**Kick-off: unmanned surface survey boat**

A water authority that runs and repairs its own survey fleet needs a portable unmanned boat. It will map river sections and reservoir beds, and inspect banks and bridges. We plan 150 boats a year.

The boat follows a planned route by satellite, knows its heading when stopped, sounds the bottom and detects obstacles ahead. It works outdoors, on rivers and reservoirs.

Targets:

- Fit a van bay of 1,150 x 580 x 420 mm with everything mounted. Weigh at most 32 kg ready to run, for two people to carry.
- Float in 150 mm of water without payload.
- Carry 35 kg of instruments in still water. They fasten with M6 screws and need two ports, each with 12 V 1 A, RS232 and RS485.
- Reach 7 m/s in short sprints. Run 7 hours at 1.5 m/s.
- Turn on the spot with no way on.
- Give a camera view all round and at least 60 degrees upward, by day and night.
- Seal to IP67.
- Keep a 12 mm test finger off every turning blade.
- Survive 10 g shocks in the van when empty, and 3 g with full payload.

The crews work on a muddy bank with hand tools. They must be able to change batteries without shutting the boat down, and to replace a damaged drive unit there and then. The electronics must come out for repair without soldering, and with their own housings shut.

We are a machining and plastics shop. We do not laminate, and we will not buy an injection tool for anything the size of a hull.

## Design

**What the brief asks of the structure**

The boat weighs 27.8 kg with its batteries, so it must float 62.8 kg fully laden. The instruments press with 35 x 9.81 = 343 N, or about 1,030 N at 3 g. I size each drive for 135 N of thrust and 1.65 N m at the shaft, a little over the motor's peak.

**1. One hull, three formed shells**

Two floats 200 mm wide would split batteries and electronics between two sealed bays with two hatches. One hull needs one hatch.

Folded aluminium cannot follow the bow's double curves, and at 2 mm it weighs 5.4 kg/m². ASA sheet forms in simple tools, stands sunlight, and weighs about 4.3 kg/m² at the hull's 4 mm and 2.7 at the deck's 2.5 mm. A 2.3 mm inner skin makes benches, a battery well and a sump, and closes off air against the hull. The three flanges are bonded together, set by four 3 mm dowels and covered by a rubber bumper.

**2. Two jets, half sunk**

One jet of equal thrust would need a 93 mm bore instead of 66 mm, plus a steering deflector, and one fault would strand the boat. Two jets 274 mm apart steer by speed difference. One alone, at an estimated 66 N, turns the boat with 66 x 0.137 = 9 N m, but also drives it ahead. To turn on the spot the other must run astern, and its reverse thrust must be measured.

The light waterline should lie about 120 mm above the intake lips. Hung wholly below the bottom, the ducts would sit 48 mm lower and need over 150 mm of water. Raised flush, their crowns would lie close to the waterline and could draw air. They therefore stand 26 mm below the bottom, in two channels.

**3. Thrust for 7 m/s**

I estimate 38 N per jet at that speed. Through a 40 mm nozzle this takes a jet of 10 m/s: 1,000 x 0.00126 x 10 x (10 - 7) = 38 N. The motor then gives about 790 W at 6,700 rpm, which is 1.13 N m. It is rated at 0.81 N m and peaks at 1.53, so its controller allows top speed for 2 minutes.

The motor drives the impeller directly. At 1.65 N m the 3 mm cross pin carries 1.65 / 0.008 = 206 N at each shear plane, or 29 MPa. The blades clear the duct by 0.4 mm. The grille's slots are 7.5 mm wide, the outermost just under 10, and the largest circle that fits between the outlet vanes is about 11 mm.

**4. A drive that changes with one screw**

Each thruster slides forward on a T rail, and its wet-mate plug enters a funnelled socket. A lock plate and one M4 screw in the transom hold it. Ahead thrust presses the plate on the nut's flange, and 135 N on 35 mm² puts 3.8 MPa on the ASA. Bolting through the channel roof would mean opening the boat to change a drive.

**5. Batteries**

Two packs of forty 21700 cells, 8S5P, hold 2 x 28.8 V x 25 Ah = 1,440 Wh. One pack would give half the time. A sixth row of cells would lift the pack tops from 207 to 230 mm, through the underside of the hatch well at 222.5 mm. The model still has five rows and is 377 mm high overall, and the run is too short. Before release the sixth must go in, for 2 x 28.8 V x 30 Ah = 1,728 Wh or 1,728 / 240 = 7.2 hours, the hatch well, the deck round it and all above must rise by 23 mm, to 400 mm overall, and laden trim and stress must be worked out again with about 1.3 kg more. As 240 W is my estimate, the draw at 1.5 m/s must also be measured: seven hours then allow 1,728 / 7 = 247 W from new cells, and the draw must leave room for ageing and cold.

Each pack feeds the boat through its own ideal diode, so one can leave while the other runs.

**6. Heat out through the bottom**

Sealed speed controllers would cook in still air. They are potted on an aluminium heat sink, which meets the boss of a slotted plate in the water. Plate and sink clamp the hull, faced to 3.5 mm there, on a 3 mm gasket squeezed to 2.3. The plate enters from below, so water pressure helps the seal.

**7. A dry hatch under a wet one**

The outer cover sheds water and carries the dome camera, but does not seal. Below it, a 4 mm aluminium plate presses a foam gasket on an 8 mm coaming, whose gutter drains aft by hose. Four knobs hold both, and pillars stop the plate so that nobody can crush the gasket.

The hatchway is 320 x 216 mm. The electronics tray, 292 x 214 mm, passes with both boxes shut.

**8. Where the sensors stand**

- Two satellite antennas, about 750 mm apart on the centre line, give heading at rest.
- The transducer sits ahead of the intakes.
- The radar looks over the bow.
- The dome camera pans 360 degrees and tilts from 15 down to 75 up, with infrared lamps outside a baffle. A 30 g head held 10 mm off its axis needs 0.003 N m, and the tilt motor gives 0.012. Panning 80 g at a 30 mm radius to 90 degrees a second in 0.1 s takes 0.001 N m, against 0.03.

**9. Payload over its own bearers**

Eight M6 nuts sit in the benches, centred 520 mm from the bow. Aluminium strips spread their load, and ASA bearers carry it to the hull's bottom. The cradle's nuts are backed in the same way.

**Leads**

Leads run under the deck and end in plugs near the hatchway. The sounder's 150 V pulse has the only S-coded plug. The power button has the only 3-pole M8, so neither can be swapped with a signal lead.

**Making 150 a year**

- Shells, dome and window: formed sheet with draft and rounded corners, then trimmed. The hull is also faced under the heat sink.
- Plates, strips, bearers and gaskets: cut flat by laser. The cradle and camera brackets are also folded.
- Ducts, nozzles, motor cans and shafts: turned, with bearing seats cut in the same chucking as the bores they must follow.
- Impellers, heat sink, cooling plate and boxes: milled, in 6061-T6.
- Intakes, pack cases and lenses: moulded. They are small enough for modest tools.
- Vane rings, lamp bases and camera housings: printed in nylon.
- Bought: motor parts, bearings, seals, connectors, cells, sensors and antennas.

**Assembly**

1. Fit the transducer, then bond in the inner skin with its nuts, strips and bearers.
2. Fit thruster rails and sockets, then the cooling plate, the potted drives and the battery cradle.
3. Equip the upturned deck, bond it on, add bumpers and test for leaks.
4. Slide in the electronics tray and plug in its leads.
5. Build each thruster on the bench, slide it on and lock it.
6. Load the packs, then fit the plate, cover and knobs.

For service, the nozzle unscrews with a hook spanner to free the vane ring. With the tray out, the speed controllers lift out on their heat sink once their plugs and three screws are undone.

**Check against the brief**

- Size: met, 1,029 x 520 x 377 mm in a bay of 1,150 x 580 x 420, and 400 high with the sixth row.
- Mass: met, 27.8 kg of the 32 allowed, and about 29.1 with the sixth row.
- Floating depth: to be tested, about 120 mm estimated.
- Payload of 35 kg: to be tested. The side decks and stern step will be awash, and only the sealed deck keeps the boat up. Before release, the laden waterline and righting moment must be worked out. The load's centre must stay 505 to 535 mm from the bow.
- M6 fastening: met, but awkward. The nuts lie 12 and 72 mm outside the hatchway's edge, under the side decks.
- Two payload ports: met, each with 12 V 1 A, RS232 and RS485, one on the controller's lid and one on the stern.
- 7 m/s: to be tested, and limited to 2 minutes.
- 7 hours: missed. At my estimated 240 W the boat runs 1,440 / 240 = 6 hours. Seven hours from the five rows needs 205 W.
- Route following, sounding, obstacle detection, heading at rest and turning on the spot: to be tested.
- Camera view: met in travel, 360 degrees round and 75 up. Night range is to be tested. The infrared lamps look level, so some must be aimed up to light the view overhead.
- IP67: to be tested.
- Test finger: met at both ends of the duct, where the widest gap passes about 11 mm.
- Shocks: to be tested. I estimate 11 MPa in the ASA under the packs at 10 g, and 12 MPa under full payload at 3 g.
- Drive change on the bank: met, with one M4 screw to undo and a plug that parts as the drive slides off.
- Battery change while running: met if the instruments keep to the side benches. One that bridges the middle must come out first.
- Electronics out with boxes shut: met, once packs and payload are out.

design.py (build123d, millimetres) builds the pieces and their assembly, and ends with product, the parts list, where each made piece names the folder of its shop programs. Its other words: bodies: what moves as one, the first standing still; joins: how the copies of a body hold; joints: a tree, each at 0 in the pose drawn; cables: drawn only; order: each copy with the way it comes from, and how far; show: about six seconds of the product at work; carries: the load of its use; yearly: how many are made in a year; spec: the ratings, loads, sizes and flows of such a product; drives: what moves each axis; tools: tool points with their payload; balances: it walks, flies, swims or balances; tolerances: datums, sizes and fits that matter, by piece. Part 1 of 5:

FILE: design.py
"""Twin-jet unmanned survey boat. x runs aft from the bow bumper, port is -y, z = 0 is under the intake lips."""

import functools
import math

from build123d import *


LOW = (Align.CENTER, Align.CENTER, Align.MIN)
HIGH = (Align.CENTER, Align.CENTER, Align.MAX)
SIDES = (-1, 1)  # port, starboard
PITCH = {2: 0.4, 3: 0.5, 4: 0.7, 5: 0.8, 6: 1}
CLEAR = {2: 2.4, 2.2: 2.6, 3: 3.4, 4: 4.5, 5: 5.5, 6: 6.6, 12: 12.3}
PILOT = {2.2: 1.7, 2.9: 2.3}  # for tapping screws
INSERT_D, INSERT_L = 4, 4  # heat-set insert M3
BOARD_T = 1.6
SOLDER_HOLE, SOLDER_PITCH = 3.75, 12  # for a pair of 4 mm2 leads

# ---------------------------------------------------------------- hull
LENGTH, BEAM = 980, 520
STEM, ENTRY_END, TRANSOM, TRANSOM_RAKE = 22, 380, 963, 1
HALF_BEAM, BOW_R, QUARTER_R = 238, 170, 9
HULL_WALL, LINER_WALL, DECK_WALL = 4, 2.3, 2.5
BOTTOM, KNUCKLE, SHEER = 32, 91, 162.5
KNUCKLE_IN, CHINE_IN, CHINE_R = 2.5, 23, 8
HULL_RIM, DECK_RIM = SHEER + HULL_WALL, SHEER + 6.5
LINER_RIM = (HULL_RIM + DECK_RIM - LINER_WALL) / 2  # a glue line on each side
RIM_TOP = DECK_RIM + DECK_WALL
FLANGE, FLANGE_R, CHANNEL_LIP, DRAFT = 13, 6, 6.5, 3
# Bottom frames: x, then the heights of keel, tunnel roof, side lobe and bilge at these half-breadths.
BOTTOM_Y, BOTTOM_EASE = (0, 62, 120, 250), (12, 0, 14)
BOTTOM_ROWS = [
    (10, 142, 164, 168, 240), (45, 98, 134, 130, 216), (90, 61, 108, 88, 184), (130, 44, 91, 66, 156),
    (200, 29, 68, 44, 114), (270, 26, 54, 35, 80), (340, 27, 42, 32, 55), (420, 30, 34, 32, 39),
    (500, 32, 32, 32, 32), (600, 32, 32, 32, 32), (985, 32, 32, 32, 32)]
JET_Y, JET_Z = 137, 43
CHANNEL_NOSE, CHANNEL_W, CHANNEL_ROOF, RAMP_END, RAMP = 723, 83, 98, 800, 22
SOUNDER_X, SOUNDER_D, SOUNDER_STEM = 626, 70, 50
FAIRING_NOSE, FAIRING_TAIL, FAIRING_W, FAIRING_Z = 560, 721, 92, 28
COOLER_X, COOLER_L, COOLER_W, COOLER_R, COOLER_T = 816, 98, 82, 3, 2
COOLER_LAP, COOLER_GASKET_T, COOLER_GASKET_GAP, COOLER_SCREWS, COOLER_THREAD = 7, 3, 2.3, (-28, 0, 28), 7
SINK_SEAT_T = 3.5  # the bottom forms 3.7 to 4 thick, and is faced to this under the heat sink
COOLER_SLOTS, SLOT_PITCH, SLOT_L, SLOT_W, SLOT_DEEP = 5, 15, 80, 5.5, 1.5
BUMPER_LIP, LIP_LEAD, BUMPER_H, BUMPER_NOSE, BOW_BUMPER_H, BOW_BUMPER_NOSE = 10, 0.8, 13, 4, 15, 9
BUMPER_Z = (SHEER + RIM_TOP) / 2
CORNER_X, CORNER_Y, CORNER_R = TRANSOM - QUARTER_R, HALF_BEAM - QUARTER_R, QUARTER_R + FLANGE
DOWEL_D, DOWEL_L, DOWEL_IN, DOWEL_X = 3, 8, 4, 560  # four pins set the three flanges to each other, under the bumper

# ---------------------------------------------------------------- inner skin
ROOF_TOP, BENCH_BOND, SUMP_BOND, WELL_FLOOR = CHANNEL_ROOF + HULL_WALL, 0.6, 1, 62
SUMP_Z = BOTTOM + HULL_WALL + SUMP_BOND
BENCH_Z = ROOF_TOP + BENCH_BOND
BENCH_TOP = BENCH_Z + LINER_WALL
BENCH_PLAN = [(222, 105, 50), (400, 203, 150), (944, 203, 16)]  # x, half-breadth, radius
TROUGH_PLAN = [(255, 97, 12), (560, 97, 60), (620, 87, 60), (914, 87, 12)]
TROUGH_STEP = (486, 526)
SUMP_WINDOW = (552, 888, 132, 8)  # from, to, width, radius
PAYLOAD_X, PAYLOAD_Y, PAYLOAD_NUTS = 520, 150, (150, 60)  # four M6 nuts in each bench take the instruments, where they leave the laden boat a little down by the stern
VOID_VENT, BILGE_X, BILGE_SENSOR = (390, 165), 898, (14, 24, 10)
# The nuts of cradle and payload are set through backing strips, which stand on the hull's bottom by bearers.
STRIP_W, CRADLE_STRIP_L, PAYLOAD_STRIP_L, BEARER_T, BEARER_NOTCH = 28, 156, 86, 6, (14, 17)
FLOOR_BEARER_Y, FLOOR_BEARER_FOOT = 67, (46.4, 42.2, 39, 37.3, 36.5)  # on the tunnel's roof: heights at even steps from fore to aft
BEARER_KNEE, FORE_BEARER_FOOT, AFT_BEARER_FOOT = 15, (36.3, 36.2, 38.5), (36.1, 36.1, 36.1)  # across the benches: heights at the inboard end, the knee and the outboard end

# ---------------------------------------------------------------- deck
# Deck frames: x, crown height, then half-breadth and height of crease, valley, shoulder and foot.
DECK_EASE = (0, 9, 7, 20)
DECK_ROWS = [
    (0, 158, 20, 157, 45, 152, 70, 146, 100, 136), (24, 170, 26, 169, 55, 165, 85, 158, 115, 148),
    (55, 182, 35, 181, 62, 177, 92, 171, 123, 156), (96, 194, 48, 192, 85, 186, 122, 178, 163, 158),
    (145, 208, 63, 206, 105, 196, 148, 186, 193, 158), (195, 222, 77, 221, 122, 207, 167, 192, 217, 158),
    (245, 235, 87, 235, 132, 217, 178, 198, 233, 158), (300, 249, 93, 250, 136, 229, 182, 206, 244, 158),
    (360, 260, 96, 262, 138, 241, 182, 216, 248, 158), (420, 263, 98, 266, 140, 248, 180, 226, 248, 158),
    (465, 273, 90, 278, 142, 251, 177, 232, 248, 158), (510, 286, 90, 292, 145, 253, 175, 236, 248, 158),
    (555, 295, 93, 301, 143, 255, 172, 240, 248, 158), (600, 298, 95, 303, 140, 257, 168, 245, 248, 158),
    (650, 295, 97, 298, 134, 259, 166, 249, 248, 158), (700, 287, 98, 288, 127, 260, 165, 252, 248, 158),
    (750, 280, 99, 281, 121, 259, 166, 254, 248, 158), (800, 275, 99, 276, 118, 257, 168, 254, 248, 158),
    (860, 270, 99, 272, 117, 255, 168, 251, 248, 158), (985, 260, 99, 262, 117, 248, 168, 244, 248, 158)]
COVE, TIGHT_COVE, RIDGE, SEAT_LIP, EDGE_BREAK = 5, 3, 4.5, 4, 0.4  # inside and outside radii of the formed sheet; trimmed edges are broken underneath
STERN_KNEE, STEP_X, STEP_Z, STEP_AFT, STEP_RAKE = (908, 264), 923, 198, 958, 8
PLINTH_FOOT, PLINTH_BROW, PLINTH_TAIL = (209, 84, 222), (249, 44, 287), (350, 61, 260)  # corners on the starboard side
PLINTH_R, NICHE_LIP, NICHE_COVE, NICHE_FLARE = 7, 5, 4, 30
RADAR_SEAT, RADAR_SIZE, RADAR_SILL = (245, 0, 257), (78, 55, 16), 227
BOSS_X, BOSS_Y, BOSS_Z, BOSS_R, BOSS_COVE = (547, 843), 204, 221, 18, 3.5
POD_X, POD_Y, POD_Z, POD_TOP, POD_W, POD_R = 705, 213, 220, 243, 60, 15
STUD_X, STUD_Y, STUD_Z, SCOOP = 368, 199, 195, [(-75, 35), (0, -19), (110, 30), (0, 70)]
LAMP_X, LAMP_Y, LAMP_Z, LAMP_L, LAMP_W, LAMP_H = 852, 141, 259, 82, 34, 5.5
LENS_L, LENS_R, LENS_WALL, LENS_SINK, LENS_BOND, LAMP_SCREWS, LAMP_WIRE, LAMP_BOARD, LAMP_BOARD_Z = 62, 12, 1.5, 1.5, 0.6, 72, 8, (42, 13), 2
GNSS_SEATS = [((99, 0, 196.5), -16), ((846, 0, 273.5), 4)]
GNSS_SKIRTS = (7, 3.5)
GNSS_D, GNSS_H, GNSS_FLANGE_D, GNSS_FLANGE_T, GNSS_SCREWS, GNSS_HOLE, BACKING_T = 62, 20, 88, 2, 74, 25, 3
AERIAL_X, AERIAL_Y, AERIAL_D, AERIAL_H, AERIAL_BACKING = 940, 174, 32, 81, (22, 54)
BUTTON_Y, OUTLET_Y, BUTTON_Z = -60, 60, 236  # power button and payload outlet stand high on the wall over the stern step

# ---------------------------------------------------------------- hatch
HATCH_SEAM = [(394, 0, 400), (416, 108, 40), (448, 164, 30), (600, 144, 900), (770, 121, 14), (782, 0, 500)]  # x, y, radius
SEAM_GAP, WELL_Z, COAMING_H = 1.2, 225, 8
COAMING_TOP = WELL_Z + COAMING_H
SCUPPER_X, SCUPPER_OUT_Z, HOSE_BORE, HOSE_D = 767, 184, 10, 13  # the well drains aft
NIPPLE_L, NIPPLE_BORE, NIPPLE_FLANGE, NIPPLE_THREAD, NIPPLE_NUT = 22, 8, 16, 8, (15, 3.5)  # skin fittings M12 x 1
TAIL_D, BARB_D, BARB_L, HOSE_CLIP_D, HOSE_CLIP_W, HOSE_CLIP_T = 10.3, 10.7, 4, 12.7, 7, 0.6
OPENING = [(428, 108, 28), (748, 108, 48)]
HATCH_PLATE_PLAN = [(417, 90, 16), (452, 143, 20), (560, 141, 300), (758, 118, 12)]
GASKET_T, GASKET_GAP, GASKET_W, GASKET_EYE, HATCH_PLATE_T = 6, 4, 9, 23, 4
HATCH_PLATE_Z = COAMING_TOP + GASKET_GAP
COUPLER_SPOT, VENT_SPOT = (585, -40), (585, 70)  # on the plate, under the cover
FORE_KNOB, AFT_KNOB, KNOB_SEAT_R, KNOB_D, KNOB_H, KNOB_STUDS = (472, 128, 250), (738, 106, 271), 14.5, 24, 21, (35, 55)
KNOBS = [(x, side * y, z) for x, y, z in (FORE_KNOB, AFT_KNOB) for side in SIDES]
PILLAR_D, PILLAR_NECK, PILLAR_TOP, PILLAR_BORE, PILLAR_HOLE = 16, 9.8, 9, 7, 10
CUSHION_T, CUSHION_GAP = 3, 2  # foam washers under the cover
NUT_FLANGE = {4: (9, 1), 6: (13, 1.5)}  # closed rivet nuts: flange diameter and thickness
NUT_BODY = {4: (6, 15), 6: (9, 20)}

# ---------------------------------------------------------------- dome camera
CAMERA_X, CAMERA_Z, CAMERA_SEAT_R, CAMERA_DRAIN_X, CAMERA_DRAIN_D = 585, 289, 64, 58, 4
CAMERA_WAY = [(-27.5, 27.5, 27), (8, 27.5, 20), (47, 10, 9)]  # in the cover, for the base's neck and gland
BASE_D, BASE_H, BASE_WALL, WINDOW_D, WINDOW_TOP_D, WINDOW_H, BEZEL_H = 124, 13, 2.5, 129, 102, 18, 7
NECK_D, NECK_L, GLAND_X, GLAND_BOSS, POST_FOOT, BASE_GASKET_D = 52, 12, 36, 1, 8, 108
WINDOW_WALL, CAMERA_GASKET_T, CAMERA_GASKET_GAP, SEAL_WASHER_T = 2.5, 2, 1.4, 1
BASE_FLOOR = CAMERA_GASKET_GAP + BASE_WALL
DOME_R, DOME_Z, DOME_WALL, DOME_FLANGE_D, DOME_BOND = 37.5, 50, 1.5, 82, 0.1
BEZEL_Z = BASE_H + WINDOW_H + DOME_BOND
COUPLER_H, COUPLER_STUD = 14, 16  # M12 circular connector
CAMERA_POSTS, CAMERA_BOARD_Z, CAMERA_BOARD_D, CAMERA_BOARD_HOLE, CAMERA_LEAD_HOLE, CAMERA_PLUG_Y = 45, 9, 112, 44, 7, 32
BAFFLE_WALL, BAFFLE_H = 1.2, 18.4
PATCH_D, PATCH_T, PATCH_HOLE = 12, 0.4, 4  # stick-on breather membrane
PAN_Z, PAN_POSTS, PAN_NOTCH = 3, 20.2, 7
PAN_D, PAN_CASE_H, PAN_ROTOR_H, PAN_BORE, PAN_FEET, PAN_SCREWS = 35, 16, 6, 8, 12, 9
YOKE_Z = PAN_Z + PAN_CASE_H + PAN_ROTOR_H
YOKE_T, YOKE_BEND, YOKE_W, YOKE_Y = 1.5, 1.5, 26, 27
TILT_D, TILT_CASE_H, TILT_ROTOR_H, TILT_FEET, TILT_SCREWS = 24, 8, 5, 8, 5.5
BRACKET_Y, BRACKET_X, MODULE_W, MODULE_SCREWS = YOKE_Y - TILT_CASE_H - TILT_ROTOR_H, 11, 19, 6.5

# ---------------------------------------------------------------- thruster; turned sizes are (diameter, z), z running aft
INTAKE_NOSE, INTAKE_W, INTAKE_HIP, INTAKE_LIP, LIP_W = 677, 92, 782, 823, 42
GRILLE_NOSE_Z, GRILLE_SLOPE, GRILLE_T, GRILLE_RIM = 27.7, 10.9, 1.5, 2
GRILLE_PITCH, GRILLE_BAR, GRILLE_PILOT, GRILLE_RIBS, GRILLE_SCREWS = 10, 2.5, 7.2, (46, 88), [(19, 26), (127, 26)]
ELBOW_X, ELBOW, ELBOW_R, VAULT_R, INTAKE_D, INTAKE_WALL = 790, 26, 80, 36, 78.6, 3.5
DUCT_X, DUCT_L, DUCT_D, BORE, DUCT_SPIGOT, SOCKET_L = 816, 174, 74, 66, 72, 18
NOZZLE_THREAD, NOZZLE_PITCH, NOZZLE_X, NOZZLE_END, NOZZLE_D, NOZZLE_BORE, COLLAR_D = 72, 1, 980.5, 1029, 44, 40, 76
DUCT_OUTSIDE = [(DUCT_SPIGOT - 1, 0), (DUCT_SPIGOT, 0.5), (DUCT_SPIGOT, SOCKET_L), (DUCT_D, SOCKET_L), (DUCT_D, 164), (70.4, 164), (70.4, 166),
                (NOZZLE_THREAD, 166.8), (NOZZLE_THREAD, DUCT_L - 0.8), (70.4, DUCT_L)]
DUCT_INSIDE = [(BORE + 1, 0), (BORE, 0.5), (BORE, DUCT_L - 0.5), (BORE + 1, DUCT_L)]
NOZZLE_L, RING_T, RING_BORE, RING_L, KEY_W, KEY_L = NOZZLE_END - NOZZLE_X, 3, 62.6, 9, 5, 3
RING_SEAT = DUCT_X + DUCT_L + RING_T - NOZZLE_X
NOZZLE_OUTSIDE = [(COLLAR_D - 1, 0), (COLLAR_D, 0.5), (COLLAR_D, 15.5), (72, 17.5), (NOZZLE_D, 45, -48), (NOZZLE_D, NOZZLE_L - 0.5), (NOZZLE_D - 1, NOZZLE_L)]
NOZZLE_PILOT, NOZZLE_PILOT_L, HOOK_W, HOOK_DEEP, HOOK_Z = 72.2, 1.8, 5, 3, 14  # a plain lead for the thread, and two notches for a hook spanner
NOZZLE_INSIDE = [(73, 0), (NOZZLE_PILOT, 0.4), (NOZZLE_PILOT, NOZZLE_PILOT_L), (NOZZLE_THREAD, NOZZLE_PILOT_L + 0.1), (NOZZLE_THREAD, RING_SEAT - 4), (72.4, RING_SEAT - 4), (72.4, RING_SEAT),
                 (RING_BORE, RING_SEAT), (NOZZLE_BORE, 41, -60), (NOZZLE_BORE, NOZZLE_L)]
POD_D, STATOR_D, HUB_END_D = 42, 36, 28
HEAD_X, ARM_L, ARM_W, ARM_FILLET, ARM_ANGLES, HEAD_L = 820, 26, 9, 4.5, (90, 210, 330), 41
CHAMBER_D, CHAMBER_L, LEAD_WAY, LEAD_Z, ARM_SCREW_Z, ARM_THREAD = 32, 15, 6.5, 8, 20, 11.5
PHASE_R, PHASE_ANGLES, PHASE_HOLE, SLEEVE_L, SLEEVE_BORE = 13.7, (250, 270, 290), 3.2, 18, 5.6
WIRE_D, LAY_R, LAY_ANGLES, BEND = 2.4, 1.5, (-60, 180, 60), 3.1  # the phase wires and their places in the sleeve; a cable's least radius, in diameters
BUNG_D, BUNG_L, BUNG_IN = 3.4, 6, 1.5
LEAD_SLOT_L = HEAD_X - DUCT_X + LEAD_Z + 3.5
CAN_SCREW_Z, CAN_SCREW_ANGLES, CAN_THREAD, SINK = 30.5, (90, 210, 330), 6.8, 0.3
GROOVE_Z, GROOVE_W, GROOVE_D = 35.5, 2.65, 32.9  # O-ring 32 x 2
MOUTH_D, MOUTH_L, MOUTH_LEAD = 37.2, 6.8, 1.7  # the can's mouth is wider than the O-ring, which so passes the screw holes untouched
SCREW_LAND_D = MOUTH_D - 0.1
BEARING_BORE, BEARING_D, BEARING_W, BEARING_GRIP = 8, 22, 7, 0.01  # 608; the fixed ring sits in M7, with retaining compound
HEAD_OUTSIDE = [(POD_D, 0), (BORE - 0.05, 4), (BORE - 0.05, ARM_L), (SCREW_LAND_D, ARM_L), (SCREW_LAND_D, ARM_L + MOUTH_L - 0.2), (STATOR_D - 0.04, ARM_L + MOUTH_L + 0.4),
                (STATOR_D - 0.04, GROOVE_Z), (GROOVE_D, GROOVE_Z), (GROOVE_D, GROOVE_Z + GROOVE_W), (STATOR_D - 0.04, GROOVE_Z + GROOVE_W), (STATOR_D - 0.04, HEAD_L - 0.6), (STATOR_D - 1.2, HEAD_L)]
HEAD_SEAT = [(BEARING_D + 0.8, HEAD_L), (BEARING_D - BEARING_GRIP, HEAD_L - 0.4), (BEARING_D - BEARING_GRIP, HEAD_L - BEARING_W),
             (18, HEAD_L - BEARING_W), (18, HEAD_L - BEARING_W - 1.5)]
HEAD_CHAMBER = [(CHAMBER_D + 1, 0), (CHAMBER_D, 0.5), (CHAMBER_D, CHAMBER_L)]
NOSE_L, NOSE_SPIGOT = 26, 3.5
NOSE_OUTSIDE = [(0, -NOSE_L), (20, -22, 14.5), (POD_D, 0, 29), (CHAMBER_D - 0.1, 0), (CHAMBER_D - 0.1, NOSE_SPIGOT - 0.5), (CHAMBER_D - 1.1, NOSE_SPIGOT)]
CAN_X, CAN_L, STATOR_STOP, CAN_SEAT, SEAL_SEAT, SEAL_D, SEAL_W = HEAD_X + ARM_L, 105, 75, 92, 94, 16, 5
CAN_OUTSIDE = [(POD_D - 0.6, 0), (POD_D, 0.3), (POD_D, 86), (HUB_END_D, CAN_L)]
CAN_INSIDE = [(MOUTH_D + 0.6, 0), (MOUTH_D, 0.5), (MOUTH_D, MOUTH_L), (STATOR_D, MOUTH_L + MOUTH_LEAD), (STATOR_D, STATOR_STOP), (33, STATOR_STOP), (33, 82),
              (BEARING_D + 1, 82), (BEARING_D, 82.5), (BEARING_D, CAN_SEAT)]
CAN_SEALS = [(SEAL_D + 1, CAN_L), (SEAL_D, CAN_L - 1), (SEAL_D, SEAL_SEAT)]
CAN_THROAT = 13
STACK_L, WINDING_L, ROTOR_D, AIR_GAP = 52, 6, 21.4, 0.5
STACK_X = CAN_X + STATOR_STOP - STACK_L
SHAFT_X = HEAD_X + HEAD_L - BEARING_W
AFT_BEARING_X = CAN_X + CAN_SEAT - BEARING_W - 1
# With its rounded back the blade works as a pitch of 52, which suits the motor: at 5300 rpm a jet takes 450 W and pulls 66 N at rest; at 6700 rpm it takes 790 W and gives the 38 N that 7 m/s need.
IMPELLER_X, HUB_D, HUB_END, BLADE_H, BLADE_T, BLADE_PITCH, BLADES, TIP_D = 952, 30, 7.5, 11, 2.4, 48, 3, 65.2
LAND, BLADE_TAIL = 0.4, 35  # thickness of both edges; the back runs out to the trailing edge over this angle
HUB_L, BLADE_LEAD = BLADE_H + 2 * HUB_END, 20  # the first blade begins at this angle from the drive pin
HUB_WEB, WEB_HOLE = 5, 6.2  # the nut, at 2.5 N m, clamps this web on the shaft's shoulder; the pin lies free of the slot's floor and only drives
PIN_D, PIN_L, PIN_SLOT_W, PIN_SLOT_L, PIN_SLOT_DEEP, PIN_FREE = 3, 16, 3.2, 20, 4.5, 0.5
PIN_X = IMPELLER_X + PIN_SLOT_DEEP - PIN_FREE - PIN_D / 2
SHAFT_COLLAR, SHAFT_SHOULDER, SHAFT_STEP, SHAFT_L = STACK_X - SHAFT_X, AFT_BEARING_X - SHAFT_X, IMPELLER_X + HUB_L - HUB_WEB - SHAFT_X, 135
SHAFT_OUTSIDE = [(7, 0), (BEARING_BORE, 0.5), (BEARING_BORE, BEARING_W), (12, BEARING_W), (12, SHAFT_COLLAR), (9.96, SHAFT_COLLAR), (9.96, SHAFT_SHOULDER),
                 (BEARING_BORE, SHAFT_SHOULDER), (BEARING_BORE, SHAFT_SHOULDER + BEARING_W), (7.96, SHAFT_SHOULDER + BEARING_W + 0.5), (7.96, SHAFT_STEP - 0.6), (7.5, SHAFT_STEP),
                 (4.7, SHAFT_STEP), (4.7, SHAFT_STEP + 1.6), (6, SHAFT_STEP + 2.3), (6, SHAFT_L - 0.7), (4.6, SHAFT_L)]
VANES, VANE_T, VANE_HUB_X = 13, 1.5, IMPELLER_X + HUB_L + 1.5  # no finger passes between them
SHOE_W, SHOE_H, SHOE_SCREW_X, SHOE_SCREW_Z = 50, 24, 952, 86
TAB_Z, LOCK_SCREW_Y, LOCK_SCREW_Z, LOCK_THREAD = 108, 19, 81.5, 12
RAIL_X, RAIL_L, RAIL_HEAD, RAIL_NECK, RAIL_H, RAIL_HEAD_H, RAIL_SCREWS, RAIL_THREAD, RAIL_PLAY = 868, 64, 36, 24, 10.5, 5.5, 40, 6.4, 0.3
RAIL_Z = CHANNEL_ROOF - RAIL_H
SHOE_FLOOR = RAIL_Z - 0.5
PLUG_X, PLUG_END, PLUG_W, PLUG_H, PLUG_GAP, STEM_X, STEM_L, LEAD_Y, LEAD_W = 924, 962.4, 22, 10, 0.3, 913, 18, 10.25, 8.5
CONTACT_D, CONTACT_L, CONTACT_PITCH, BOOT_D, BOOT_L, CONTACT_Z = 3.5, 13, 7, 4.8, 6, 92.5
TONGUE_W, TONGUE_L = 8, 6  # the socket's tongue in the rail's notch
FLOAT_D, FLOAT_L, FLOAT_HOLE = 4, 3.5, 5.5  # the plug floats 0.75 each way on its shoulder screw
RAIL_PLATE, RAIL_PLATE_T = (882, 92, 40), 4  # centre, length, width

# ---------------------------------------------------------------- battery
PACK_X, PACK_Y, PACK_L, PACK_W, PACK_H, PACK_LID_H, PACK_WALL, PACK_R = 368, 42.4, 190, 80, 129, 7, 2.5, 5
PROTECTION, PROTECTION_X, PACK_VENT = (120, 72, 15), -28, (70, -24)
PACK_DRAFT, PACK_LAP, PACK_SOCKET = 0.6, 2.5, (23, 121)  # the socket lies over the cells, behind the protection board
XT90, XT90_L, XT90_CUPS, XT90_MOUTH, XT90_FLANGE = (22, 11), 21, 7, 9, 2
CELL_D, CELL_L, CELL_PITCH, CELLS = 21, 70, 22.4, (8, 5)  # 21700
CELL_PAD, CELL_COVER, CELL_COVER_X = (100, 60, 6), (32, 74, 0.5), 75  # the cover lies between cells and socket
CRADLE_T, CRADLE_BEND, CRADLE_H, CRADLE_SCREWS, CRADLE_SCREWS_X = 2, 2, 46, (100, 115), 20
PAD_L, PAD_W, PAD_T, PAD_GAP, HOOD_L = 156, 30, 4, 3, 50
RUNNER_L, RUNNER_W, RUNNER_T, RUNNER_Y = 180, 12, 4, 28
WEBBING_T, STRAP_W, STRAP_SLOT, SLING_W, SLING_LOOP = 0.9, 25, (70, 25), 20, 14
CRADLE_FORE, CRADLE_W = -PACK_L / 2 - PAD_GAP - 0.5, 2 * PACK_Y + PACK_W + 2
CRADLE_SIDE = (CRADLE_FORE + HOOD_L + 8, STRAP_SLOT[0] + 9)  # from, to; they end short of the tray's way out
HOOD_Z = CRADLE_T + RUNNER_T + PACK_H + PACK_LID_H + PAD_GAP
CRADLE_Z = WELL_FLOOR + LINER_WALL + NUT_FLANGE[4][1]
PACK_Z = CRADLE_Z + CRADLE_T + RUNNER_T

# ---------------------------------------------------------------- electronics
SINK_L, SINK_W, SINK_T, SINK_RIB, SINK_POCKET = 130, 124, 10, 4, 6
FRAME_WALL, FRAME_H, POTTING_H = 1.5, 29, 28
SINK_Z = BOTTOM + SINK_SEAT_T
COOLER_Z = BOTTOM - COOLER_GASKET_GAP - COOLER_T
COOLER_H = SINK_Z + SINK_POCKET - COOLER_Z
ESC_Y, ESC_L, ESC_W, ESC_SCREWS, ESC_PAD = 33, 124, 51, (114, 41), (14, 44, 46, 1.25)  # pad: centre, length, width, thickness
ESC_PAD_GAP = 1
ESC_Z = SINK_Z + SINK_T + SINK_RIB
ESC_SUPPLY, ESC_PHASES, ESC_BUS = (-52, 0), [(44, -15), (44, 0), (44, 15)], [(-40, -19), (-28, -19)]  # connectors, from the board's centre
TRAY_T, TRAY_FROM, TRAY_TO, TRAY_W, TRAY_SCREW, TRAY_STUD = 5, 645, 937, 190, (661, 101), (930, 70)
TRAY_Z = BENCH_TOP + NUT_FLANGE[4][1]
CONTROL_X, POWER_X = 707, 831  # the controller and its sockets lie under the hatchway
RISER_X, JOINT_Y = 638, 132  # leads from the sump rise ahead of the tray; the drives' plugs lie on the benches beside it
PHASE_JOINT, PHASE_LANES = (715, 136), (105, 175)  # on the benches too, beside the hatchway; lanes of the cores from the speed controller and to the thruster socket
POLE, POLE_L, POLE_MOUTH = 7.9, 24.6, 8  # stacking power connectors, Powerpole 45
CLIP_T, CLIP_L, CLIP_H = 1.5, 15, 18
BOX_L, BOX_W, BOX_H, BOX_WALL, BOX_FLOOR, BOX_R, BOX_SCREWS, BOX_BOSS = 120, 190, 43, 4, 5, 7, (106, 176), 6
POST_D, POST_H, POST_X, POST_Y = 7, 6, 43, (-71, 14, 30, 71)
BOX_Z = TRAY_Z + TRAY_T
BOARD_Z = BOX_Z + BOX_FLOOR + POST_H
BOX_GASKET_T, BOX_GASKET_GAP, BOX_COLLAR, LID_T = 3, 2, 7, 4
LID_Z = BOX_Z + BOX_H + BOX_GASKET_GAP
BOARD_W = 104
POWER_BOARD, CONTROL_BOARD, SOUNDER_BOARD = (-77, 77), (-77, 20), (24, 77)  # from and to, across the box
POWER_POSTS, CONTROL_POSTS, SOUNDER_POSTS = (POST_Y[0], POST_Y[1], POST_Y[3]), POST_Y[:2], POST_Y[2:]
PACK_GLANDS, ESC_GLANDS, AUX_GLAND, BUTTON_SOCKET, SUPPLY_GLAND = [(-36, -52), (-36, 52)], [(28, -20), (28, 20)], (40, 52), (-42, -26), (-40, 3)
CONTROL_SOCKETS = {"radar": (-40, -60), "dome": (-40, -38), "drives": (-40, -16), "bilge": (-40, 28), "port camera": (40, -60), "port lamp": (40, -38),
                   "starboard lamp": (40, -16), "starboard camera": (40, 6), "stern payload": (40, 28), "bay payload": (40, 50)}
FAR_HEADERS = {"bilge": (-30, 14), "stern payload": (23, -68), "bay payload": (-22, -68)}  # the others lie right under their sockets
SOCKET_HEX, SOCKET_H, M8_PLUG_L, M8_THREAD = 3, 11, 32, 7  # M8 circular connectors
TRANSDUCER_SOCKET, M12_SOCKET_H, M12_PLUG_L, M12_THREAD = (-40, 50), 13, 48, 8  # M12 circular connector, S-coded
MODULE_SIZE, MODULE_Y, SMA_PITCH, SMA_D = (46, 71, 12), (-38, 38), 40, 6.35  # SMA jacks, 1/4-36
MODULE_PLUGS, SOUNDER_LINK, PAN_PLUG = [(0, -68), (-14, 13)], [(14, 13), (14, 31)], (-30, 0)  # connectors on the boards


# ================================================================ lofting
def faired(rows, count):
    """Rows at even steps, on curves that pass through the given ones and never overshoot them."""
    rates = [[(v - u) / (b[0] - a[0]) for u, v in zip(a, b)] for a, b in zip(rows, rows[1:])]
    slopes = [rates[0], *([2 * p * q / (p + q) if p * q > 0 else 0 for p, q in zip(a, b)] for a, b in zip(rates, rates[1:])), rates[-1]]
    out = []
    for i in range(count):
        x = rows[0][0] + (rows[-1][0] - rows[0][0]) * i / (count - 1)
        k = max(k for k in range(len(rows) - 1) if rows[k][0] <= x)
        h = rows[k + 1][0] - rows[k][0]
        t = (x - rows[k][0]) / h
        out.append([(1 + 2 * t) * (1 - t) ** 2 * a + t * (1 - t) ** 2 * h * p + t * t * (3 - 2 * t) * b + t * t * (t - 1) * h * q
                    for a, b, p, q in zip(rows[k], rows[k + 1], slopes[k], slopes[k + 1])])
    return out


def frame(x, half, eases):
    """The control polygon of the frame at x, port to starboard; a corner with an ease is rounded over that length only."""
    corners = [Vector(x, -y, z) for y, z in half[:0:-1]] + [Vector(x, y, z) for y, z in half]
    points = [corners[0]]
    for before, corner, after, ease in zip(corners, corners[1:], corners[2:], eases[:0:-1] + eases):
        a, b = (corner + (p - corner) * 0.38 * math.tanh(ease / (0.38 * (p - corner).length)) for p in (before, after))
        points += [a, corner, b] if ease else [corner]
    return points + [corners[-1]]


def lofted(frames, rise, shut_z, strakes):
    """The solid between the level shut_z and the skin through the frames, moved by rise along its upward normal."""
    wires = []
    for i, points in enumerate(frames):
        moved = []
        for j, p in enumerate(points):
            legs = [(b - a).normalized() for a, b in zip(points[max(j - 1, 0):j + 2], points[max(j - 1, 0) + 1:j + 2])]
            along = (legs[0] + legs[-1]).normalized()
            normal = Vector(0, -along.Z, along.Y)
            run = frames[min(i + 1, len(frames) - 1)][j] - frames[max(i - 1, 0)][j]
            moved.append(p + normal * (rise * math.hypot(1, run.dot(normal) / run.X) / along.dot(legs[0])))
        a, b = moved[0], moved[-1]
        corners = [b, Vector(b.X, b.Y, shut_z), Vector(a.X, a.Y, shut_z), a]
        knots = [0] * 3 + list(range(len(moved) - 2)) + [len(moved) - 3] * 3
        spans = knots[-1] // strakes
        runs = [Edge.make_bspline(moved[k:k + spans + 3], knots[k:k + spans + 7], 3) for k in range(0, knots[-1], spans)]
        wires.append(Wire([*runs, *(Edge.make_line(p, q) for p, q in zip(corners, corners[1:]))]))
    return Solid.make_loft(wires)


def plan(z, grow, aft=None, corner=None):
    """The boat's outline at the sheer, grown all round and laid at height z: two arcs a side, straight flanks, round quarters."""
    aft = TRANSOM + grow if aft is None else aft
    run, spread = ENTRY_END - STEM - BOW_R, HALF_BEAM - BOW_R
    flank_r = BOW_R + (run ** 2 + spread ** 2) / (2 * spread)
    turn = math.acos(run / (flank_r - BOW_R))
    x, y, half = STEM + BOW_R - (BOW_R + grow) * math.cos(turn), (BOW_R + grow) * math.sin(turn), HALF_BEAM + grow
    with BuildSketch(Plane.XY.offset(z)) as outline:
        with BuildLine():
            ThreePointArc((x, -y), (STEM - grow, 0), (x, y))
            RadiusArc((x, y), (ENTRY_END, half), flank_r + grow)
            Polyline((ENTRY_END, half), (aft, half), (aft, -half), (ENTRY_END, -half))
            RadiusArc((ENTRY_END, -half), (x, -y), flank_r + grow)
        make_face()
        fillet(outline.vertices().group_by(Axis.X)[-1], corner or QUARTER_R + grow)
    return outline.sketch.face()


# ================================================================ features
def lean(height, angle=DRAFT):
    return height * math.tan(math.radians(angle))


def polar(radius, angle):
    return radius * math.cos(math.radians(angle)), radius * math.sin(math.radians(angle))


def corners(length, width):
    return [(a * length / 2, b * width / 2) for a in SIDES for b in SIDES]


def rounded_plan(half, z=0, grow=0):
    """A face at height z, symmetric about the centre plane, from the corners (x, y, radius) of its starboard half."""
    ring = half[::-1] + [(x, -y, r) for x, y, r in half if y]
    with BuildSketch(Plane.XY.offset(z)) as outline:
        with BuildLine():
            FilletPolyline(*[(x, y) for x, y, r in ring], radius=[r for x, y, r in ring], close=True)
        make_face()
        if grow:
            offset(amount=grow)
    return outline.sketch.face()


def half_section(points):
    """The half section of a turned piece through (diameter, z); a third number is the radius of the arc that ends there, negative if it bends right."""
    with BuildSketch(Plane.XZ) as section:
        with BuildLine():
            for a, b in zip(points, points[1:] + points[:1]):
                if len(b) > 2:
                    RadiusArc((a[0] / 2, a[1]), (b[0] / 2, b[1]), -b[2])
                else:
                    Line((a[0] / 2, a[1]), (b[0] / 2, b[1]))
        make_face()
    return section.sketch


def turned(points):
    with BuildPart() as part:
        revolve(half_section(points), Axis.Z)
    return part.part


def reverse(points):
    """The same outline, run from its other end."""
    return [(*a[:2], *(-r for r in b[2:])) for a, b in zip(points[::-1], [()] + points[::-1])]


def frustum(plane, radius, height, angle, edge=0):
    """A cone that has its radius on the plane and widens by angle over height (down if negative), its edge there rounded."""
    with BuildPart() as cone:
        with BuildSketch(plane):
            Circle(radius)
        extrude(amount=height, taper=-angle)
        if edge:
            fillet(cone.edges().filter_by(GeomType.CIRCLE).sort_by(SortBy.RADIUS)[0], edge)
    return cone.part


def radial(angle, radius, z):
    """A seat on a cylinder about z, facing outward."""
    return Location(Plane((*polar(radius, angle), z), x_dir=(0, 0, 1), z_dir=(*polar(1, angle), 0)))


def drilled_depth(d, depth):
    return depth + 2 * PITCH[d]


class TappedHole(BasePartObject):
    """A blind metric thread down from z = 0, with the tap drill's run-out and point."""

    def __init__(self, d, depth):
        core, floor = d - PITCH[d], drilled_depth(d, depth)
        outline = [(0, 1), (d, 1), (d, -depth), (core, -depth), (core, -floor), (0, -floor - lean(core / 2, 31))]
        super().__init__(Solid.revolve(half_section(outline).face(), 360, Axis.Z), mode=Mode.SUBTRACT)


class BlindHole(BasePartObject):
    """A drilled hole down from z = 0, with the drill's point."""

    def __init__(self, d, depth):
        outline = [(0, 1), (d, 1), (d, -depth), (0, -depth - lean(d / 2, 31))]
        super().__init__(Solid.revolve(half_section(outline).face(), 360, Axis.Z), mode=Mode.SUBTRACT)


class SunkHole(BasePartObject):
    """The seat of an ISO 10642 screw whose head's top is at z = 0, sunk by `sink` and open for `above` over it."""

    def __init__(self, d, depth, above, sink=SINK):
        head = 2.24 * d
        outline = [(0, above), (head + 2 * sink, above), (head + 2 * sink, sink), (CLEAR[d], (CLEAR[d] - head) / 2), (CLEAR[d], -depth), (0, -depth)]
        super().__init__(Solid.revolve(half_section(outline).face(), 360, Axis.Z), mode=Mode.SUBTRACT)


class Bore(BasePartObject):
    """A plain hole down from z = 0 that breaks cleanly out of both faces."""

    def __init__(self, d, depth):
        super().__init__(Solid.make_cylinder(d / 2, depth + 2, Plane.XY.offset(-depth - 1)), mode=Mode.SUBTRACT)


# ================================================================ seats on the shells
def transom_seat(side):
    """Where a thruster's tab is screwed to the transom."""
    return Location((TRANSOM - lean(RIM_TOP - TAB_Z, TRANSOM_RAKE), side * JET_Y, TAB_Z), (0, 90 + TRANSOM_RAKE, 0))


def stern_seat(y):
    """On the steep wall over the stern step."""
    knee_x, knee_z = STERN_KNEE
    slope = (STEP_X - knee_x) / (knee_z - STEP_Z)
    return Location((STEP_X - slope * (BUTTON_Z - STEP_Z), y, BUTTON_Z), (0, 90 - math.degrees(math.atan(slope)), 0))


def pod_seat(side):
    return Location((POD_X, side * POD_Y, POD_Z), (-side * (90 - DRAFT), 0, 0))


RADAR_PLACE = Location(RADAR_SEAT, (0, DRAFT - 90, 0))
GNSS_PLACES = [Location(at, (0, tilt, 0)) for at, tilt in GNSS_SEATS]
GNSS_PATTERN = [polar(GNSS_SCREWS / 2, a) for a in (0, 90, 180, 270)]
LAMP_PLACES = [Location((LAMP_X, side * LAMP_Y, LAMP_Z)) for side in SIDES]
STEP_SPOTS = [(AERIAL_X, side * AERIAL_Y, STEP_Z) for side in SIDES]
STERN_SEATS = [stern_seat(BUTTON_Y), stern_seat(OUTLET_Y)]
SCUPPER_SEATS = [Location((SCUPPER_X, 0, WELL_Z)), Location((STEP_AFT + lean(STEP_Z - SCUPPER_OUT_Z, STEP_RAKE), 0, SCUPPER_OUT_Z), (0, 90 - STEP_RAKE, 0))]
DOWEL_SPOTS = [(STEM - FLANGE + DOWEL_IN, 0), (TRANSOM + FLANGE - DOWEL_IN, 0), *((DOWEL_X, side * (HALF_BEAM + FLANGE - DOWEL_IN)) for side in SIDES)]
PAYLOAD_SPOTS = [(PAYLOAD_X + x, side * PAYLOAD_Y + y) for side in SIDES for x, y in corners(*PAYLOAD_NUTS)]
RAIL_SPOTS = [(RAIL_X + a * RAIL_SCREWS / 2, side * JET_Y) for side in SIDES for a in SIDES]
STEM_SPOTS = [(STEM_X, side * JET_Y) for side in SIDES]
CRADLE_SPOTS = [(PACK_X + CRADLE_SCREWS_X + x, y) for x, y in corners(*CRADLE_SCREWS)]
TRAY_SPOTS = [(x, side * y) for x, y in (TRAY_SCREW, TRAY_STUD) for side in SIDES]
CAMERA_PATTERN = [polar(CAMERA_POSTS, a) for a in (60, 180, 300)]

# The drilled holes of each shell: seat on the upper or outer face, diameter.
ROOF_HOLES = [(xy, CLEAR[5]) for xy in RAIL_SPOTS] + [(xy, CLEAR[12]) for xy in STEM_SPOTS]
HULL_HOLES = [(Location((*xy, ROOF_TOP)), d) for xy, d in ROOF_HOLES] + [(transom_seat(side), NUT_BODY[4][0]) for side in SIDES]
HULL_HOLES += [(Location((*xy, HULL_RIM)), DOWEL_D) for xy in DOWEL_SPOTS]
LINER_HOLES = ([(Location((*xy, BENCH_TOP)), d) for xy, d in ROOF_HOLES] + [(Location((*xy, BENCH_TOP)), NUT_BODY[4][0]) for xy in TRAY_SPOTS]
               + [(Location((*xy, WELL_FLOOR + LINER_WALL)), NUT_BODY[4][0]) for xy in CRADLE_SPOTS] + [(Location((*xy, BENCH_TOP)), NUT_BODY[6][0]) for xy in PAYLOAD_SPOTS]
               + [(Location((*VOID_VENT, BENCH_TOP)), CLEAR[12])] + [(Location((*xy, LINER_RIM + LINER_WALL)), CLEAR[DOWEL_D]) for xy in DOWEL_SPOTS])
DECK_HOLES = ([(seat, CLEAR[12]) for seat in (RADAR_PLACE, *map(pod_seat, SIDES), *map(Location, STEP_SPOTS), *STERN_SEATS, *SCUPPER_SEATS)]
              + [(Location((*xy, RIM_TOP)), CLEAR[DOWEL_D]) for xy in DOWEL_SPOTS]
              + [(seat, GNSS_HOLE) for seat in GNSS_PLACES] + [(seat * Pos(*xy), CLEAR[3]) for seat in GNSS_PLACES for xy in GNSS_PATTERN]
              + [(seat * Pos(a * LAMP_SCREWS / 2, 0), CLEAR[3]) for seat in LAMP_PLACES for a in SIDES] + [(seat, CLEAR[12]) for seat in LAMP_PLACES]  # a lamp's moulded plug passes
              + [(Location((STUD_X, side * STUD_Y, STUD_Z)), CLEAR[6]) for side in SIDES] + [(Location((x, y, WELL_Z)), NUT_BODY[6][0]) for x, y, z in KNOBS])
HATCH_HOLES = [(Location(at), PILLAR_HOLE) for at in KNOBS] + [(Location((CAMERA_X + x, y, CAMERA_Z)), CLEAR[3]) for x, y in CAMERA_PATTERN]
HATCH_HOLES += [(Location((CAMERA_X + CAMERA_DRAIN_X, 0, CAMERA_Z)), CAMERA_DRAIN_D)]  # drains the camera's seat


def drills(holes, wall):
    return [seat * Solid.make_cylinder(d / 2, wall + 2, Plane.XY.offset(-wall - 1)) for seat, d in holes]


# ================================================================ hull
def channel(wall):
    """The recess that takes one thruster, about its own centre plane."""
    roof, half = CHANNEL_ROOF + wall, CHANNEL_W / 2 + wall
    knee = RAMP_END - lean(wall, RAMP / 2)
    foot = (knee - 150, roof - lean(150, RAMP))
    with BuildPart() as recess:
        with BuildSketch(Plane.XY.offset(BOTTOM - 20)):
            SlotArc(Edge.make_line((CHANNEL_NOSE, 0), (LENGTH, 0)), 2 * (half + lean(20, 2)))
        extrude(amount=100, taper=2)
        with BuildSketch(Plane.XZ):
            with BuildLine():
                FilletPolyline(foot, (knee, roof), (1100, roof), radius=80 + wall)
                Polyline((1100, roof), (1100, 200), (foot[0], 200), foot)
            make_face()
        extrude(amount=BEAM, both=True, mode=Mode.SUBTRACT)
        roofs = recess.faces().filter_by(lambda f: f.normal_at().Z > 0.8)
        fillet([e for f in roofs for e in f.edges() if sum(e in g.edges() for g in roofs) == 1], 6 + wall)
    return recess.part


def fairing(wall):
    """The lens-shaped pad round the transducer."""
    with BuildPart() as pad:
        for z, grow in ((FAIRING_Z + wall, -4 - wall / 4), (FAIRING_Z + wall + 8, 10 - wall / 4)):
            with BuildSketch(Plane.XY.offset(z)):
                with BuildLine():
                    for side in SIDES:
                        ThreePointArc((FAIRING_NOSE - 1.2 * grow, 0), (SOUNDER_X, side * (FAIRING_W / 2 + grow)), (FAIRING_TAIL + 1.2 * grow, 0))
                make_face()
                fillet(vertices(), 9 + grow)
        loft(ruled=True)
    return pad.part


@functools.cache
def hull_body(wall):
    """The lower hull's outside with its flange; with wall, its inside."""
    frames = [frame(r[0], list(zip(BOTTOM_Y, r[1:])), BOTTOM_EASE) for r in faired(BOTTOM_ROWS, 26)]
    strake = (CHINE_IN - KNUCKLE_IN) / (KNUCKLE - BOTTOM)
    levels = [(SHEER + 1 + wall, 0), (KNUCKLE + wall / 6, KNUCKLE_IN), (0, CHINE_IN + strake * BOTTOM + wall / 15)]
    with BuildPart() as body:
        loft([plan(z, -inset - wall, TRANSOM - wall - lean(RIM_TOP - z, TRANSOM_RAKE), QUARTER_R - wall) for z, inset in levels], ruled=True)
        add(lofted(frames, wall, 300, 1), mode=Mode.INTERSECT)
        fillet(body.faces().filter_by(lambda f: f.normal_at().Z < -0.9).sort_by(SortBy.AREA)[-1].edges(), CHINE_R - wall)
        with Locations((0, JET_Y, 0)):
            add(channel(wall), mode=Mode.SUBTRACT)
        fillet(body.edges(Select.NEW), CHANNEL_LIP - wall)
        extrude(plan(SHEER + wall, FLANGE + wall), HULL_WALL, dir=(0, 0, 1))
        fillet(body.faces().filter_by(Plane.XY).sort_by(Axis.Z)[-2].inner_wires()[0].edges(), FLANGE_R + wall)
        add(fairing(wall))
        fillet(body.edges(Select.NEW), 8 + wall)
        split(bisect_by=Plane.ZX)
        mirror(about=Plane.XZ)
    return body.part


def cooler_boss(play=0):
    """The part of the cooling plate that stands through the bottom, in plan."""
    with BuildSketch() as outline:
        RectangleRounded(COOLER_L - 2 * (COOLER_LAP - play), COOLER_W - 2 * (COOLER_LAP - play), 6 + play)
    return outline.sketch


def hull_windows():
    """The openings for transducer and cooling plate."""
    with BuildSketch(Plane.XY.offset(FAIRING_Z - 1)) as windows:
        with Locations((SOUNDER_X, 0)):
            Circle(SOUNDER_STEM / 2 + 0.5)
        with Locations((COOLER_X, 0)):
            add(cooler_boss(0.5))
    return windows.sketch


def sink_seat():
    with BuildSketch(Plane.XY.offset(SINK_Z)) as seat:
        with Locations((COOLER_X, 0)):
            RectangleRounded(SINK_L + 6, SINK_W + 6, 8)
    return seat.sketch


def make_hull():
    with BuildPart() as hull:
        add(hull_body(0))
        add(hull_body(HULL_WALL), mode=Mode.SUBTRACT)
        extrude(sink_seat(), HULL_WALL, mode=Mode.SUBTRACT)
        add([*(Solid.extrude(f, (0, 0, 12)) for f in hull_windows().faces()), *drills(HULL_HOLES, HULL_WALL)], mode=Mode.SUBTRACT)
    return hull.part


@functools.cache
def liner_body(wall):
    """The inner skin's underside, or with wall its upper side: a tub with side benches, a battery well and a sump."""
    sump, well = SUMP_Z + wall, WELL_FLOOR + wall
    with BuildPart() as trough:
        extrude(rounded_plan(TROUGH_PLAN, SUMP_Z - 5, -wall), BENCH_Z - SUMP_Z + 15, dir=(0, 0, 1), taper=-DRAFT)
        with BuildSketch(Plane.XZ):
            with BuildLine():
                FilletPolyline((200, well), (TROUGH_STEP[0] + wall / 3, well), (TROUGH_STEP[1] + wall / 3, sump), (LENGTH, sump), radius=20)
                Polyline((LENGTH, sump), (LENGTH, 0), (200, 0), (200, well))
            make_face()
        extrude(amount=BEAM, both=True, mode=Mode.SUBTRACT)
        floors = trough.faces().filter_by(lambda f: f.normal_at().Z < -0.5)
        fillet([e for f in floors for e in f.edges() if sum(e in g.edges() for g in floors) == 1], 6 - wall)
    with BuildPart() as body:
        extrude(rounded_plan(BENCH_PLAN, BENCH_Z + wall, -wall), LINER_RIM - BENCH_Z + 1, dir=(0, 0, 1), taper=-6)
        fillet(body.edges().group_by(Axis.Z)[0], 6 - wall)
        add(trough.part)
        fillet(body.edges(Select.NEW), 5.5 + wall)
        extrude(plan(LINER_RIM + wall, FLANGE + wall), LINER_WALL + 2, dir=(0, 0, 1))
        fillet(body.faces().filter_by(Plane.XY).sort_by(Axis.Z)[-2].inner_wires()[0].edges(), 6 + wall)
    return body.part


def sump_window():
    start, end, width, radius = SUMP_WINDOW
    return rounded_plan([(start, width / 2, radius), (end, width / 2, radius)], SUMP_Z - 1)


def make_liner():
    """Bonded at rim, channel roofs and sump; with the hull it encloses the air that keeps a flooded boat afloat."""
    with BuildPart() as liner:
        add(liner_body(0))
        add(liner_body(LINER_WALL), mode=Mode.SUBTRACT)
        extrude(sump_window(), LINER_WALL + 2, dir=(0, 0, 1), mode=Mode.SUBTRACT)
        add(drills(LINER_HOLES, LINER_WALL), mode=Mode.SUBTRACT)
    return liner.part


def backing_strip(length, pitch, d):
    """Bonded under the inner skin; two rivet nuts are set through both."""
    with BuildPart() as strip:
        with BuildSketch():
            RectangleRounded(length, STRIP_W, 4)
            with GridLocations(pitch, 1, 2, 1):
                Circle(NUT_BODY[d][0] / 2, mode=Mode.SUBTRACT)
        extrude(amount=BACKING_T)
    return strip.part


def make_cradle_backing():
    return backing_strip(CRADLE_STRIP_L, CRADLE_SCREWS[0], 4)


def make_payload_backing():
    return backing_strip(PAYLOAD_STRIP_L, PAYLOAD_NUTS[1], 6)

def make_floor_bearer():
    """Stands on edge between a cradle backing, at y = 0, and the hull, and is bonded to both."""
    foot = [(CRADLE_STRIP_L * (k / 4 - 0.5), z - WELL_FLOOR + BACKING_T) for k, z in enumerate(FLOOR_BEARER_FOOT)]
    with BuildPart() as bearer:
        with BuildSketch():
            with BuildLine():
                ThreePointArc(*foot[:3])
                ThreePointArc(*foot[2:])
                Polyline(foot[-1], (CRADLE_STRIP_L / 2, 0), (-CRADLE_STRIP_L / 2, 0), foot[0])
            make_face()
        extrude(amount=BEARER_T)
    return bearer.part


def bench_bearer(foot):
    """Stands on edge between a payload backing, at y = 0, and the hull, and is bonded to both; x runs outboard."""
    half, heights = PAYLOAD_STRIP_L / 2, [z - BENCH_Z + BACKING_T for z in foot]
    with BuildPart() as bearer:
        with BuildSketch():
            Polygon((-half, 0), *zip((-half, BEARER_KNEE - half, half), heights), (half, 0), align=None)
            with GridLocations(PAYLOAD_NUTS[1], 1, 2, 1):
                RectangleRounded(BEARER_NOTCH[0], 2 * BEARER_NOTCH[1], 4, mode=Mode.SUBTRACT)
        extrude(amount=BEARER_T)
    return bearer.part


def make_fore_bearer():
    return bench_bearer(FORE_BEARER_FOOT)


def make_aft_bearer():
    return bench_bearer(AFT_BEARER_FOOT)


# ================================================================ deck and hatch
@functools.cache
def deck_skin(wall):
    """The hump that deck and hatch cover share, sunk by wall."""
    frames = [frame(r[0], [(0, r[1]), *zip(r[2::2], r[3::2])], DECK_EASE) for r in faired(DECK_ROWS, 26)]
    return lofted(frames, -wall, 100, 6)


def stern_block(wall):
    """All that lies ahead of the deck's stepped stern."""
    foot = (STEP_AFT + lean(STEP_Z - 120, STEP_RAKE), 120)
    with BuildPart() as block:
        with BuildSketch(Plane.XZ):
            with BuildLine():
                FilletPolyline((-50, 330), (780, 330), STERN_KNEE, (STEP_X, STEP_Z), (STEP_AFT, STEP_Z), foot, radius=(10, 36, TIGHT_COVE, RIDGE + 2))
                Polyline(foot, (-50, 120), (-50, 330))
            make_face()
            if wall:
                offset(amount=-wall, kind=Kind.INTERSECTION)
        extrude(amount=BEAM, both=True)
    return block.part


def plinth(wall):
    """The wedge that carries the radar."""
    foot, brow, tail = (Vector(p) for p in (PLINTH_FOOT, PLINTH_BROW, PLINTH_TAIL))
    across, cheek = Vector(0, 1, 0), (brow - foot).cross(tail - foot)
    faces = [(foot, across.cross(foot - brow)), (brow, (tail - brow).cross(across))]
    faces += [((foot.X, side * foot.Y, foot.Z), (cheek.X, side * cheek.Y, cheek.Z)) for side in SIDES]
    with BuildPart() as wedge:
        with Locations((290, 0, 250)):
            Box(220, 260, 100)
        for at, normal in faces:
            split(bisect_by=Plane(at, z_dir=normal).offset(-wall), keep=Keep.BOTTOM)
        fillet([e for e in wedge.edges() if e.center().Z > 201 and e.center().X < 399], PLINTH_R - wall)
    return wedge.part


def radar_niche(wall):
    """Its sides flare, to leave the radar's fan free."""
    back, half = RADAR_SEAT[0] + wall - lean(RADAR_SEAT[2] - RADAR_SILL + wall), RADAR_SIZE[0] / 2 + 2 + lean(wall, 45 - NICHE_FLARE / 2)
    with BuildPart() as niche:
        with BuildSketch(Plane.XY.offset(RADAR_SILL - wall)):
            Polygon((back, -half), (back, half), *((back - 80, side * (half + lean(80, NICHE_FLARE))) for side in SIDES[::-1]), align=None)
        extrude(amount=80, taper=-DRAFT)
        fillet(niche.edges().filter_by(lambda e: e.center().Z < 290 and e.center().X > 190), NICHE_COVE + wall)
    return niche.part


def side_boss(wall):
    """A half-round boss on the starboard shoulder, at x = 0."""
    with BuildPart() as boss:
        with BuildSketch(Plane.XY.offset(BOSS_Z - wall)):
            with Locations((0, BOSS_Y - 15)):
                SlotCenterToCenter(30, 2 * (BOSS_R - wall + lean(wall, 5)), rotation=90)
        extrude(amount=wall - BOSS_Z + RIM_TOP + 2, taper=-5)
        fillet(boss.edges().group_by(Axis.Z)[-1], 5 - wall)
    return boss.part


def side_pod(wall):
    """The pod of the starboard side camera."""
    with BuildPart() as pod:
        with BuildSketch(Plane.XY.offset(POD_TOP - wall)):
            with Locations((POD_X, POD_Y - wall - lean(POD_TOP - wall - POD_Z) - 35)):
                Rectangle(POD_W - 2 * wall + 2 * lean(wall), 70)
        extrude(amount=wall - POD_TOP + RIM_TOP + 8, taper=-DRAFT)
        fillet(pod.edges().group_by(Axis.Z)[-1].sort_by(Axis.X)[::3], POD_R - wall)
        fillet(pod.faces().sort_by(Axis.Y)[-1].edges().filter_by(lambda e: e.center().Z > RIM_TOP + 9), 5 - wall)
    return pod.part


def stud_scoop(wall):
    """The flat-floored scoop in which the starboard deck stud stands."""
    with BuildPart() as scoop:
        for rise in (0, 40):
            with BuildSketch(Plane.XY.offset(STUD_Z - wall + rise)):
                with BuildLine():
                    FilletPolyline(*[(STUD_X + dx, STUD_Y + dy) for dx, dy in SCOOP], radius=12, close=True)
                make_face()
                offset(amount=0.5 + wall * 0.85 + lean(rise, 9))
        loft(ruled=True)
        fillet(scoop.edges().group_by(Axis.Z)[0], COVE + wall)
    return scoop.part


def lamp_pad(wall):
    with BuildPart() as pad:
        for drop in (0, 15):
            grow = 2.5 - lean(wall, 27.5) + lean(drop, 35)
            with BuildSketch(Plane.XY.offset(-wall - drop)):
                RectangleRounded(LAMP_L + 2 * grow, LAMP_W + 2 * grow, 6 + grow + drop / 10)
        loft(ruled=True)
        fillet(pad.edges().group_by(Axis.Z)[-1], RIDGE - wall)
    return pad.part


def hatch_well(wall):
    with BuildPart() as well:
        loft([rounded_plan(HATCH_SEAM, WELL_Z - wall + rise, wall + SEAM_GAP + lean(rise, 1.5)) for rise in (0, 80)], ruled=True)
        fillet(well.edges().group_by(Axis.Z)[0], COVE + wall)
    return well.part


@functools.cache
def deck_body(wall):
    """The deck's outside with its flange; with wall, its inside."""
    cove, ridge = COVE + wall, RIDGE - wall
    with BuildPart() as body:
        add(deck_skin(wall))
        add(stern_block(wall), mode=Mode.INTERSECT)
        fillet(body.edges(Select.NEW).filter_by_position(Axis.Z, SHEER - 30, 300), ridge)
        add([frustum(Plane(seat).offset(-wall), GNSS_FLANGE_D / 2 + 2 - lean(wall, 15), -skirt, 60, RIDGE + ridge) for seat, skirt in zip(GNSS_PLACES, GNSS_SKIRTS)])
        fillet(body.edges(Select.NEW), cove + 1)
        add([plinth(wall), LAMP_PLACES[1] * lamp_pad(wall)])
        fillet(body.edges(Select.NEW), TIGHT_COVE + wall)
        add([side_pod(wall), *(Pos(x, 0) * side_boss(wall) for x in BOSS_X)])
        fillet(body.edges(Select.NEW), BOSS_COVE + wall)
        add([hatch_well(wall), stud_scoop(wall)], mode=Mode.SUBTRACT)
        fillet(body.edges(Select.NEW), ridge)
        add(radar_niche(wall), mode=Mode.SUBTRACT)
        fillet(body.edges(Select.NEW), NICHE_LIP - wall)
        split(bisect_by=Plane.XY.offset(RIM_TOP - wall - 1))
        extrude(plan(DECK_RIM - wall, FLANGE + wall), DECK_WALL, dir=(0, 0, 1))
        fillet(body.edges(Select.NEW), cove)
        split(bisect_by=Plane.ZX)
        mirror(about=Plane.XZ)
    return body.part


def make_deck():
    with BuildPart() as deck:
        add(deck_body(0))
        add(deck_body(DECK_WALL), mode=Mode.SUBTRACT)
        extrude(rounded_plan(OPENING, WELL_Z + 1), DECK_WALL + 2, dir=(0, 0, -1), mode=Mode.SUBTRACT)
        flange = deck.faces().filter_by(Plane.XY).sort_by(Axis.Z)[0]
        chamfer([*flange.outer_wire().edges(), *deck.edges(Select.NEW).group_by(Axis.Z)[0]], EDGE_BREAK)
        add(drills(DECK_HOLES, DECK_WALL), mode=Mode.SUBTRACT)
    return deck.part


@functools.cache
def hatch_body(wall):
    """The hump with the seats of the camera and the knobs."""
    seats = [Plane(at).offset(-wall) for at in KNOBS]
    with BuildPart() as body:
        add(deck_skin(wall))
        add([frustum(seat, KNOB_SEAT_R - 3 - lean(wall, 39), -14, 12) for seat in seats[2:]])
        add([frustum(Plane((CAMERA_X, 0, CAMERA_Z - wall)), CAMERA_SEAT_R + 1 + lean(wall, 41), 40, 8, 2.5 + wall),
             *(frustum(seat, KNOB_SEAT_R + lean(wall, 41), 40, 8, 2.5 + wall) for seat in seats)], mode=Mode.SUBTRACT)
        fillet(body.edges(Select.NEW), SEAT_LIP - wall)
    return body.part


def make_hatch_cover():
    with BuildPart() as cover:
        extrude(rounded_plan(HATCH_SEAM, COAMING_TOP), 100, dir=(0, 0, 1))
        add(hatch_body(0), mode=Mode.INTERSECT)
        add(hatch_body(DECK_WALL), mode=Mode.SUBTRACT)
        chamfer(cover.edges(Select.NEW), EDGE_BREAK)
        extrude(Pos(CAMERA_X, 0) * rounded_plan(CAMERA_WAY, CAMERA_Z + 1), DECK_WALL + 2, dir=(0, 0, -1), mode=Mode.SUBTRACT)
        add(drills(HATCH_HOLES, DECK_WALL), mode=Mode.SUBTRACT)
    return cover.part


def make_coaming():
    """Solvent-welded to the well's floor: it lifts the gasket out of the gutter and stiffens the hatchway."""
    with BuildPart() as coaming:
        with BuildSketch():
            add(rounded_plan(HATCH_PLATE_PLAN))
            add(rounded_plan(OPENING), mode=Mode.SUBTRACT)
            with Locations(*[(x, y) for x, y, z in KNOBS]):
                Circle(NUT_FLANGE[6][0] / 2 + 0.3, mode=Mode.SUBTRACT)
        extrude(amount=COAMING_H)
    return coaming.part
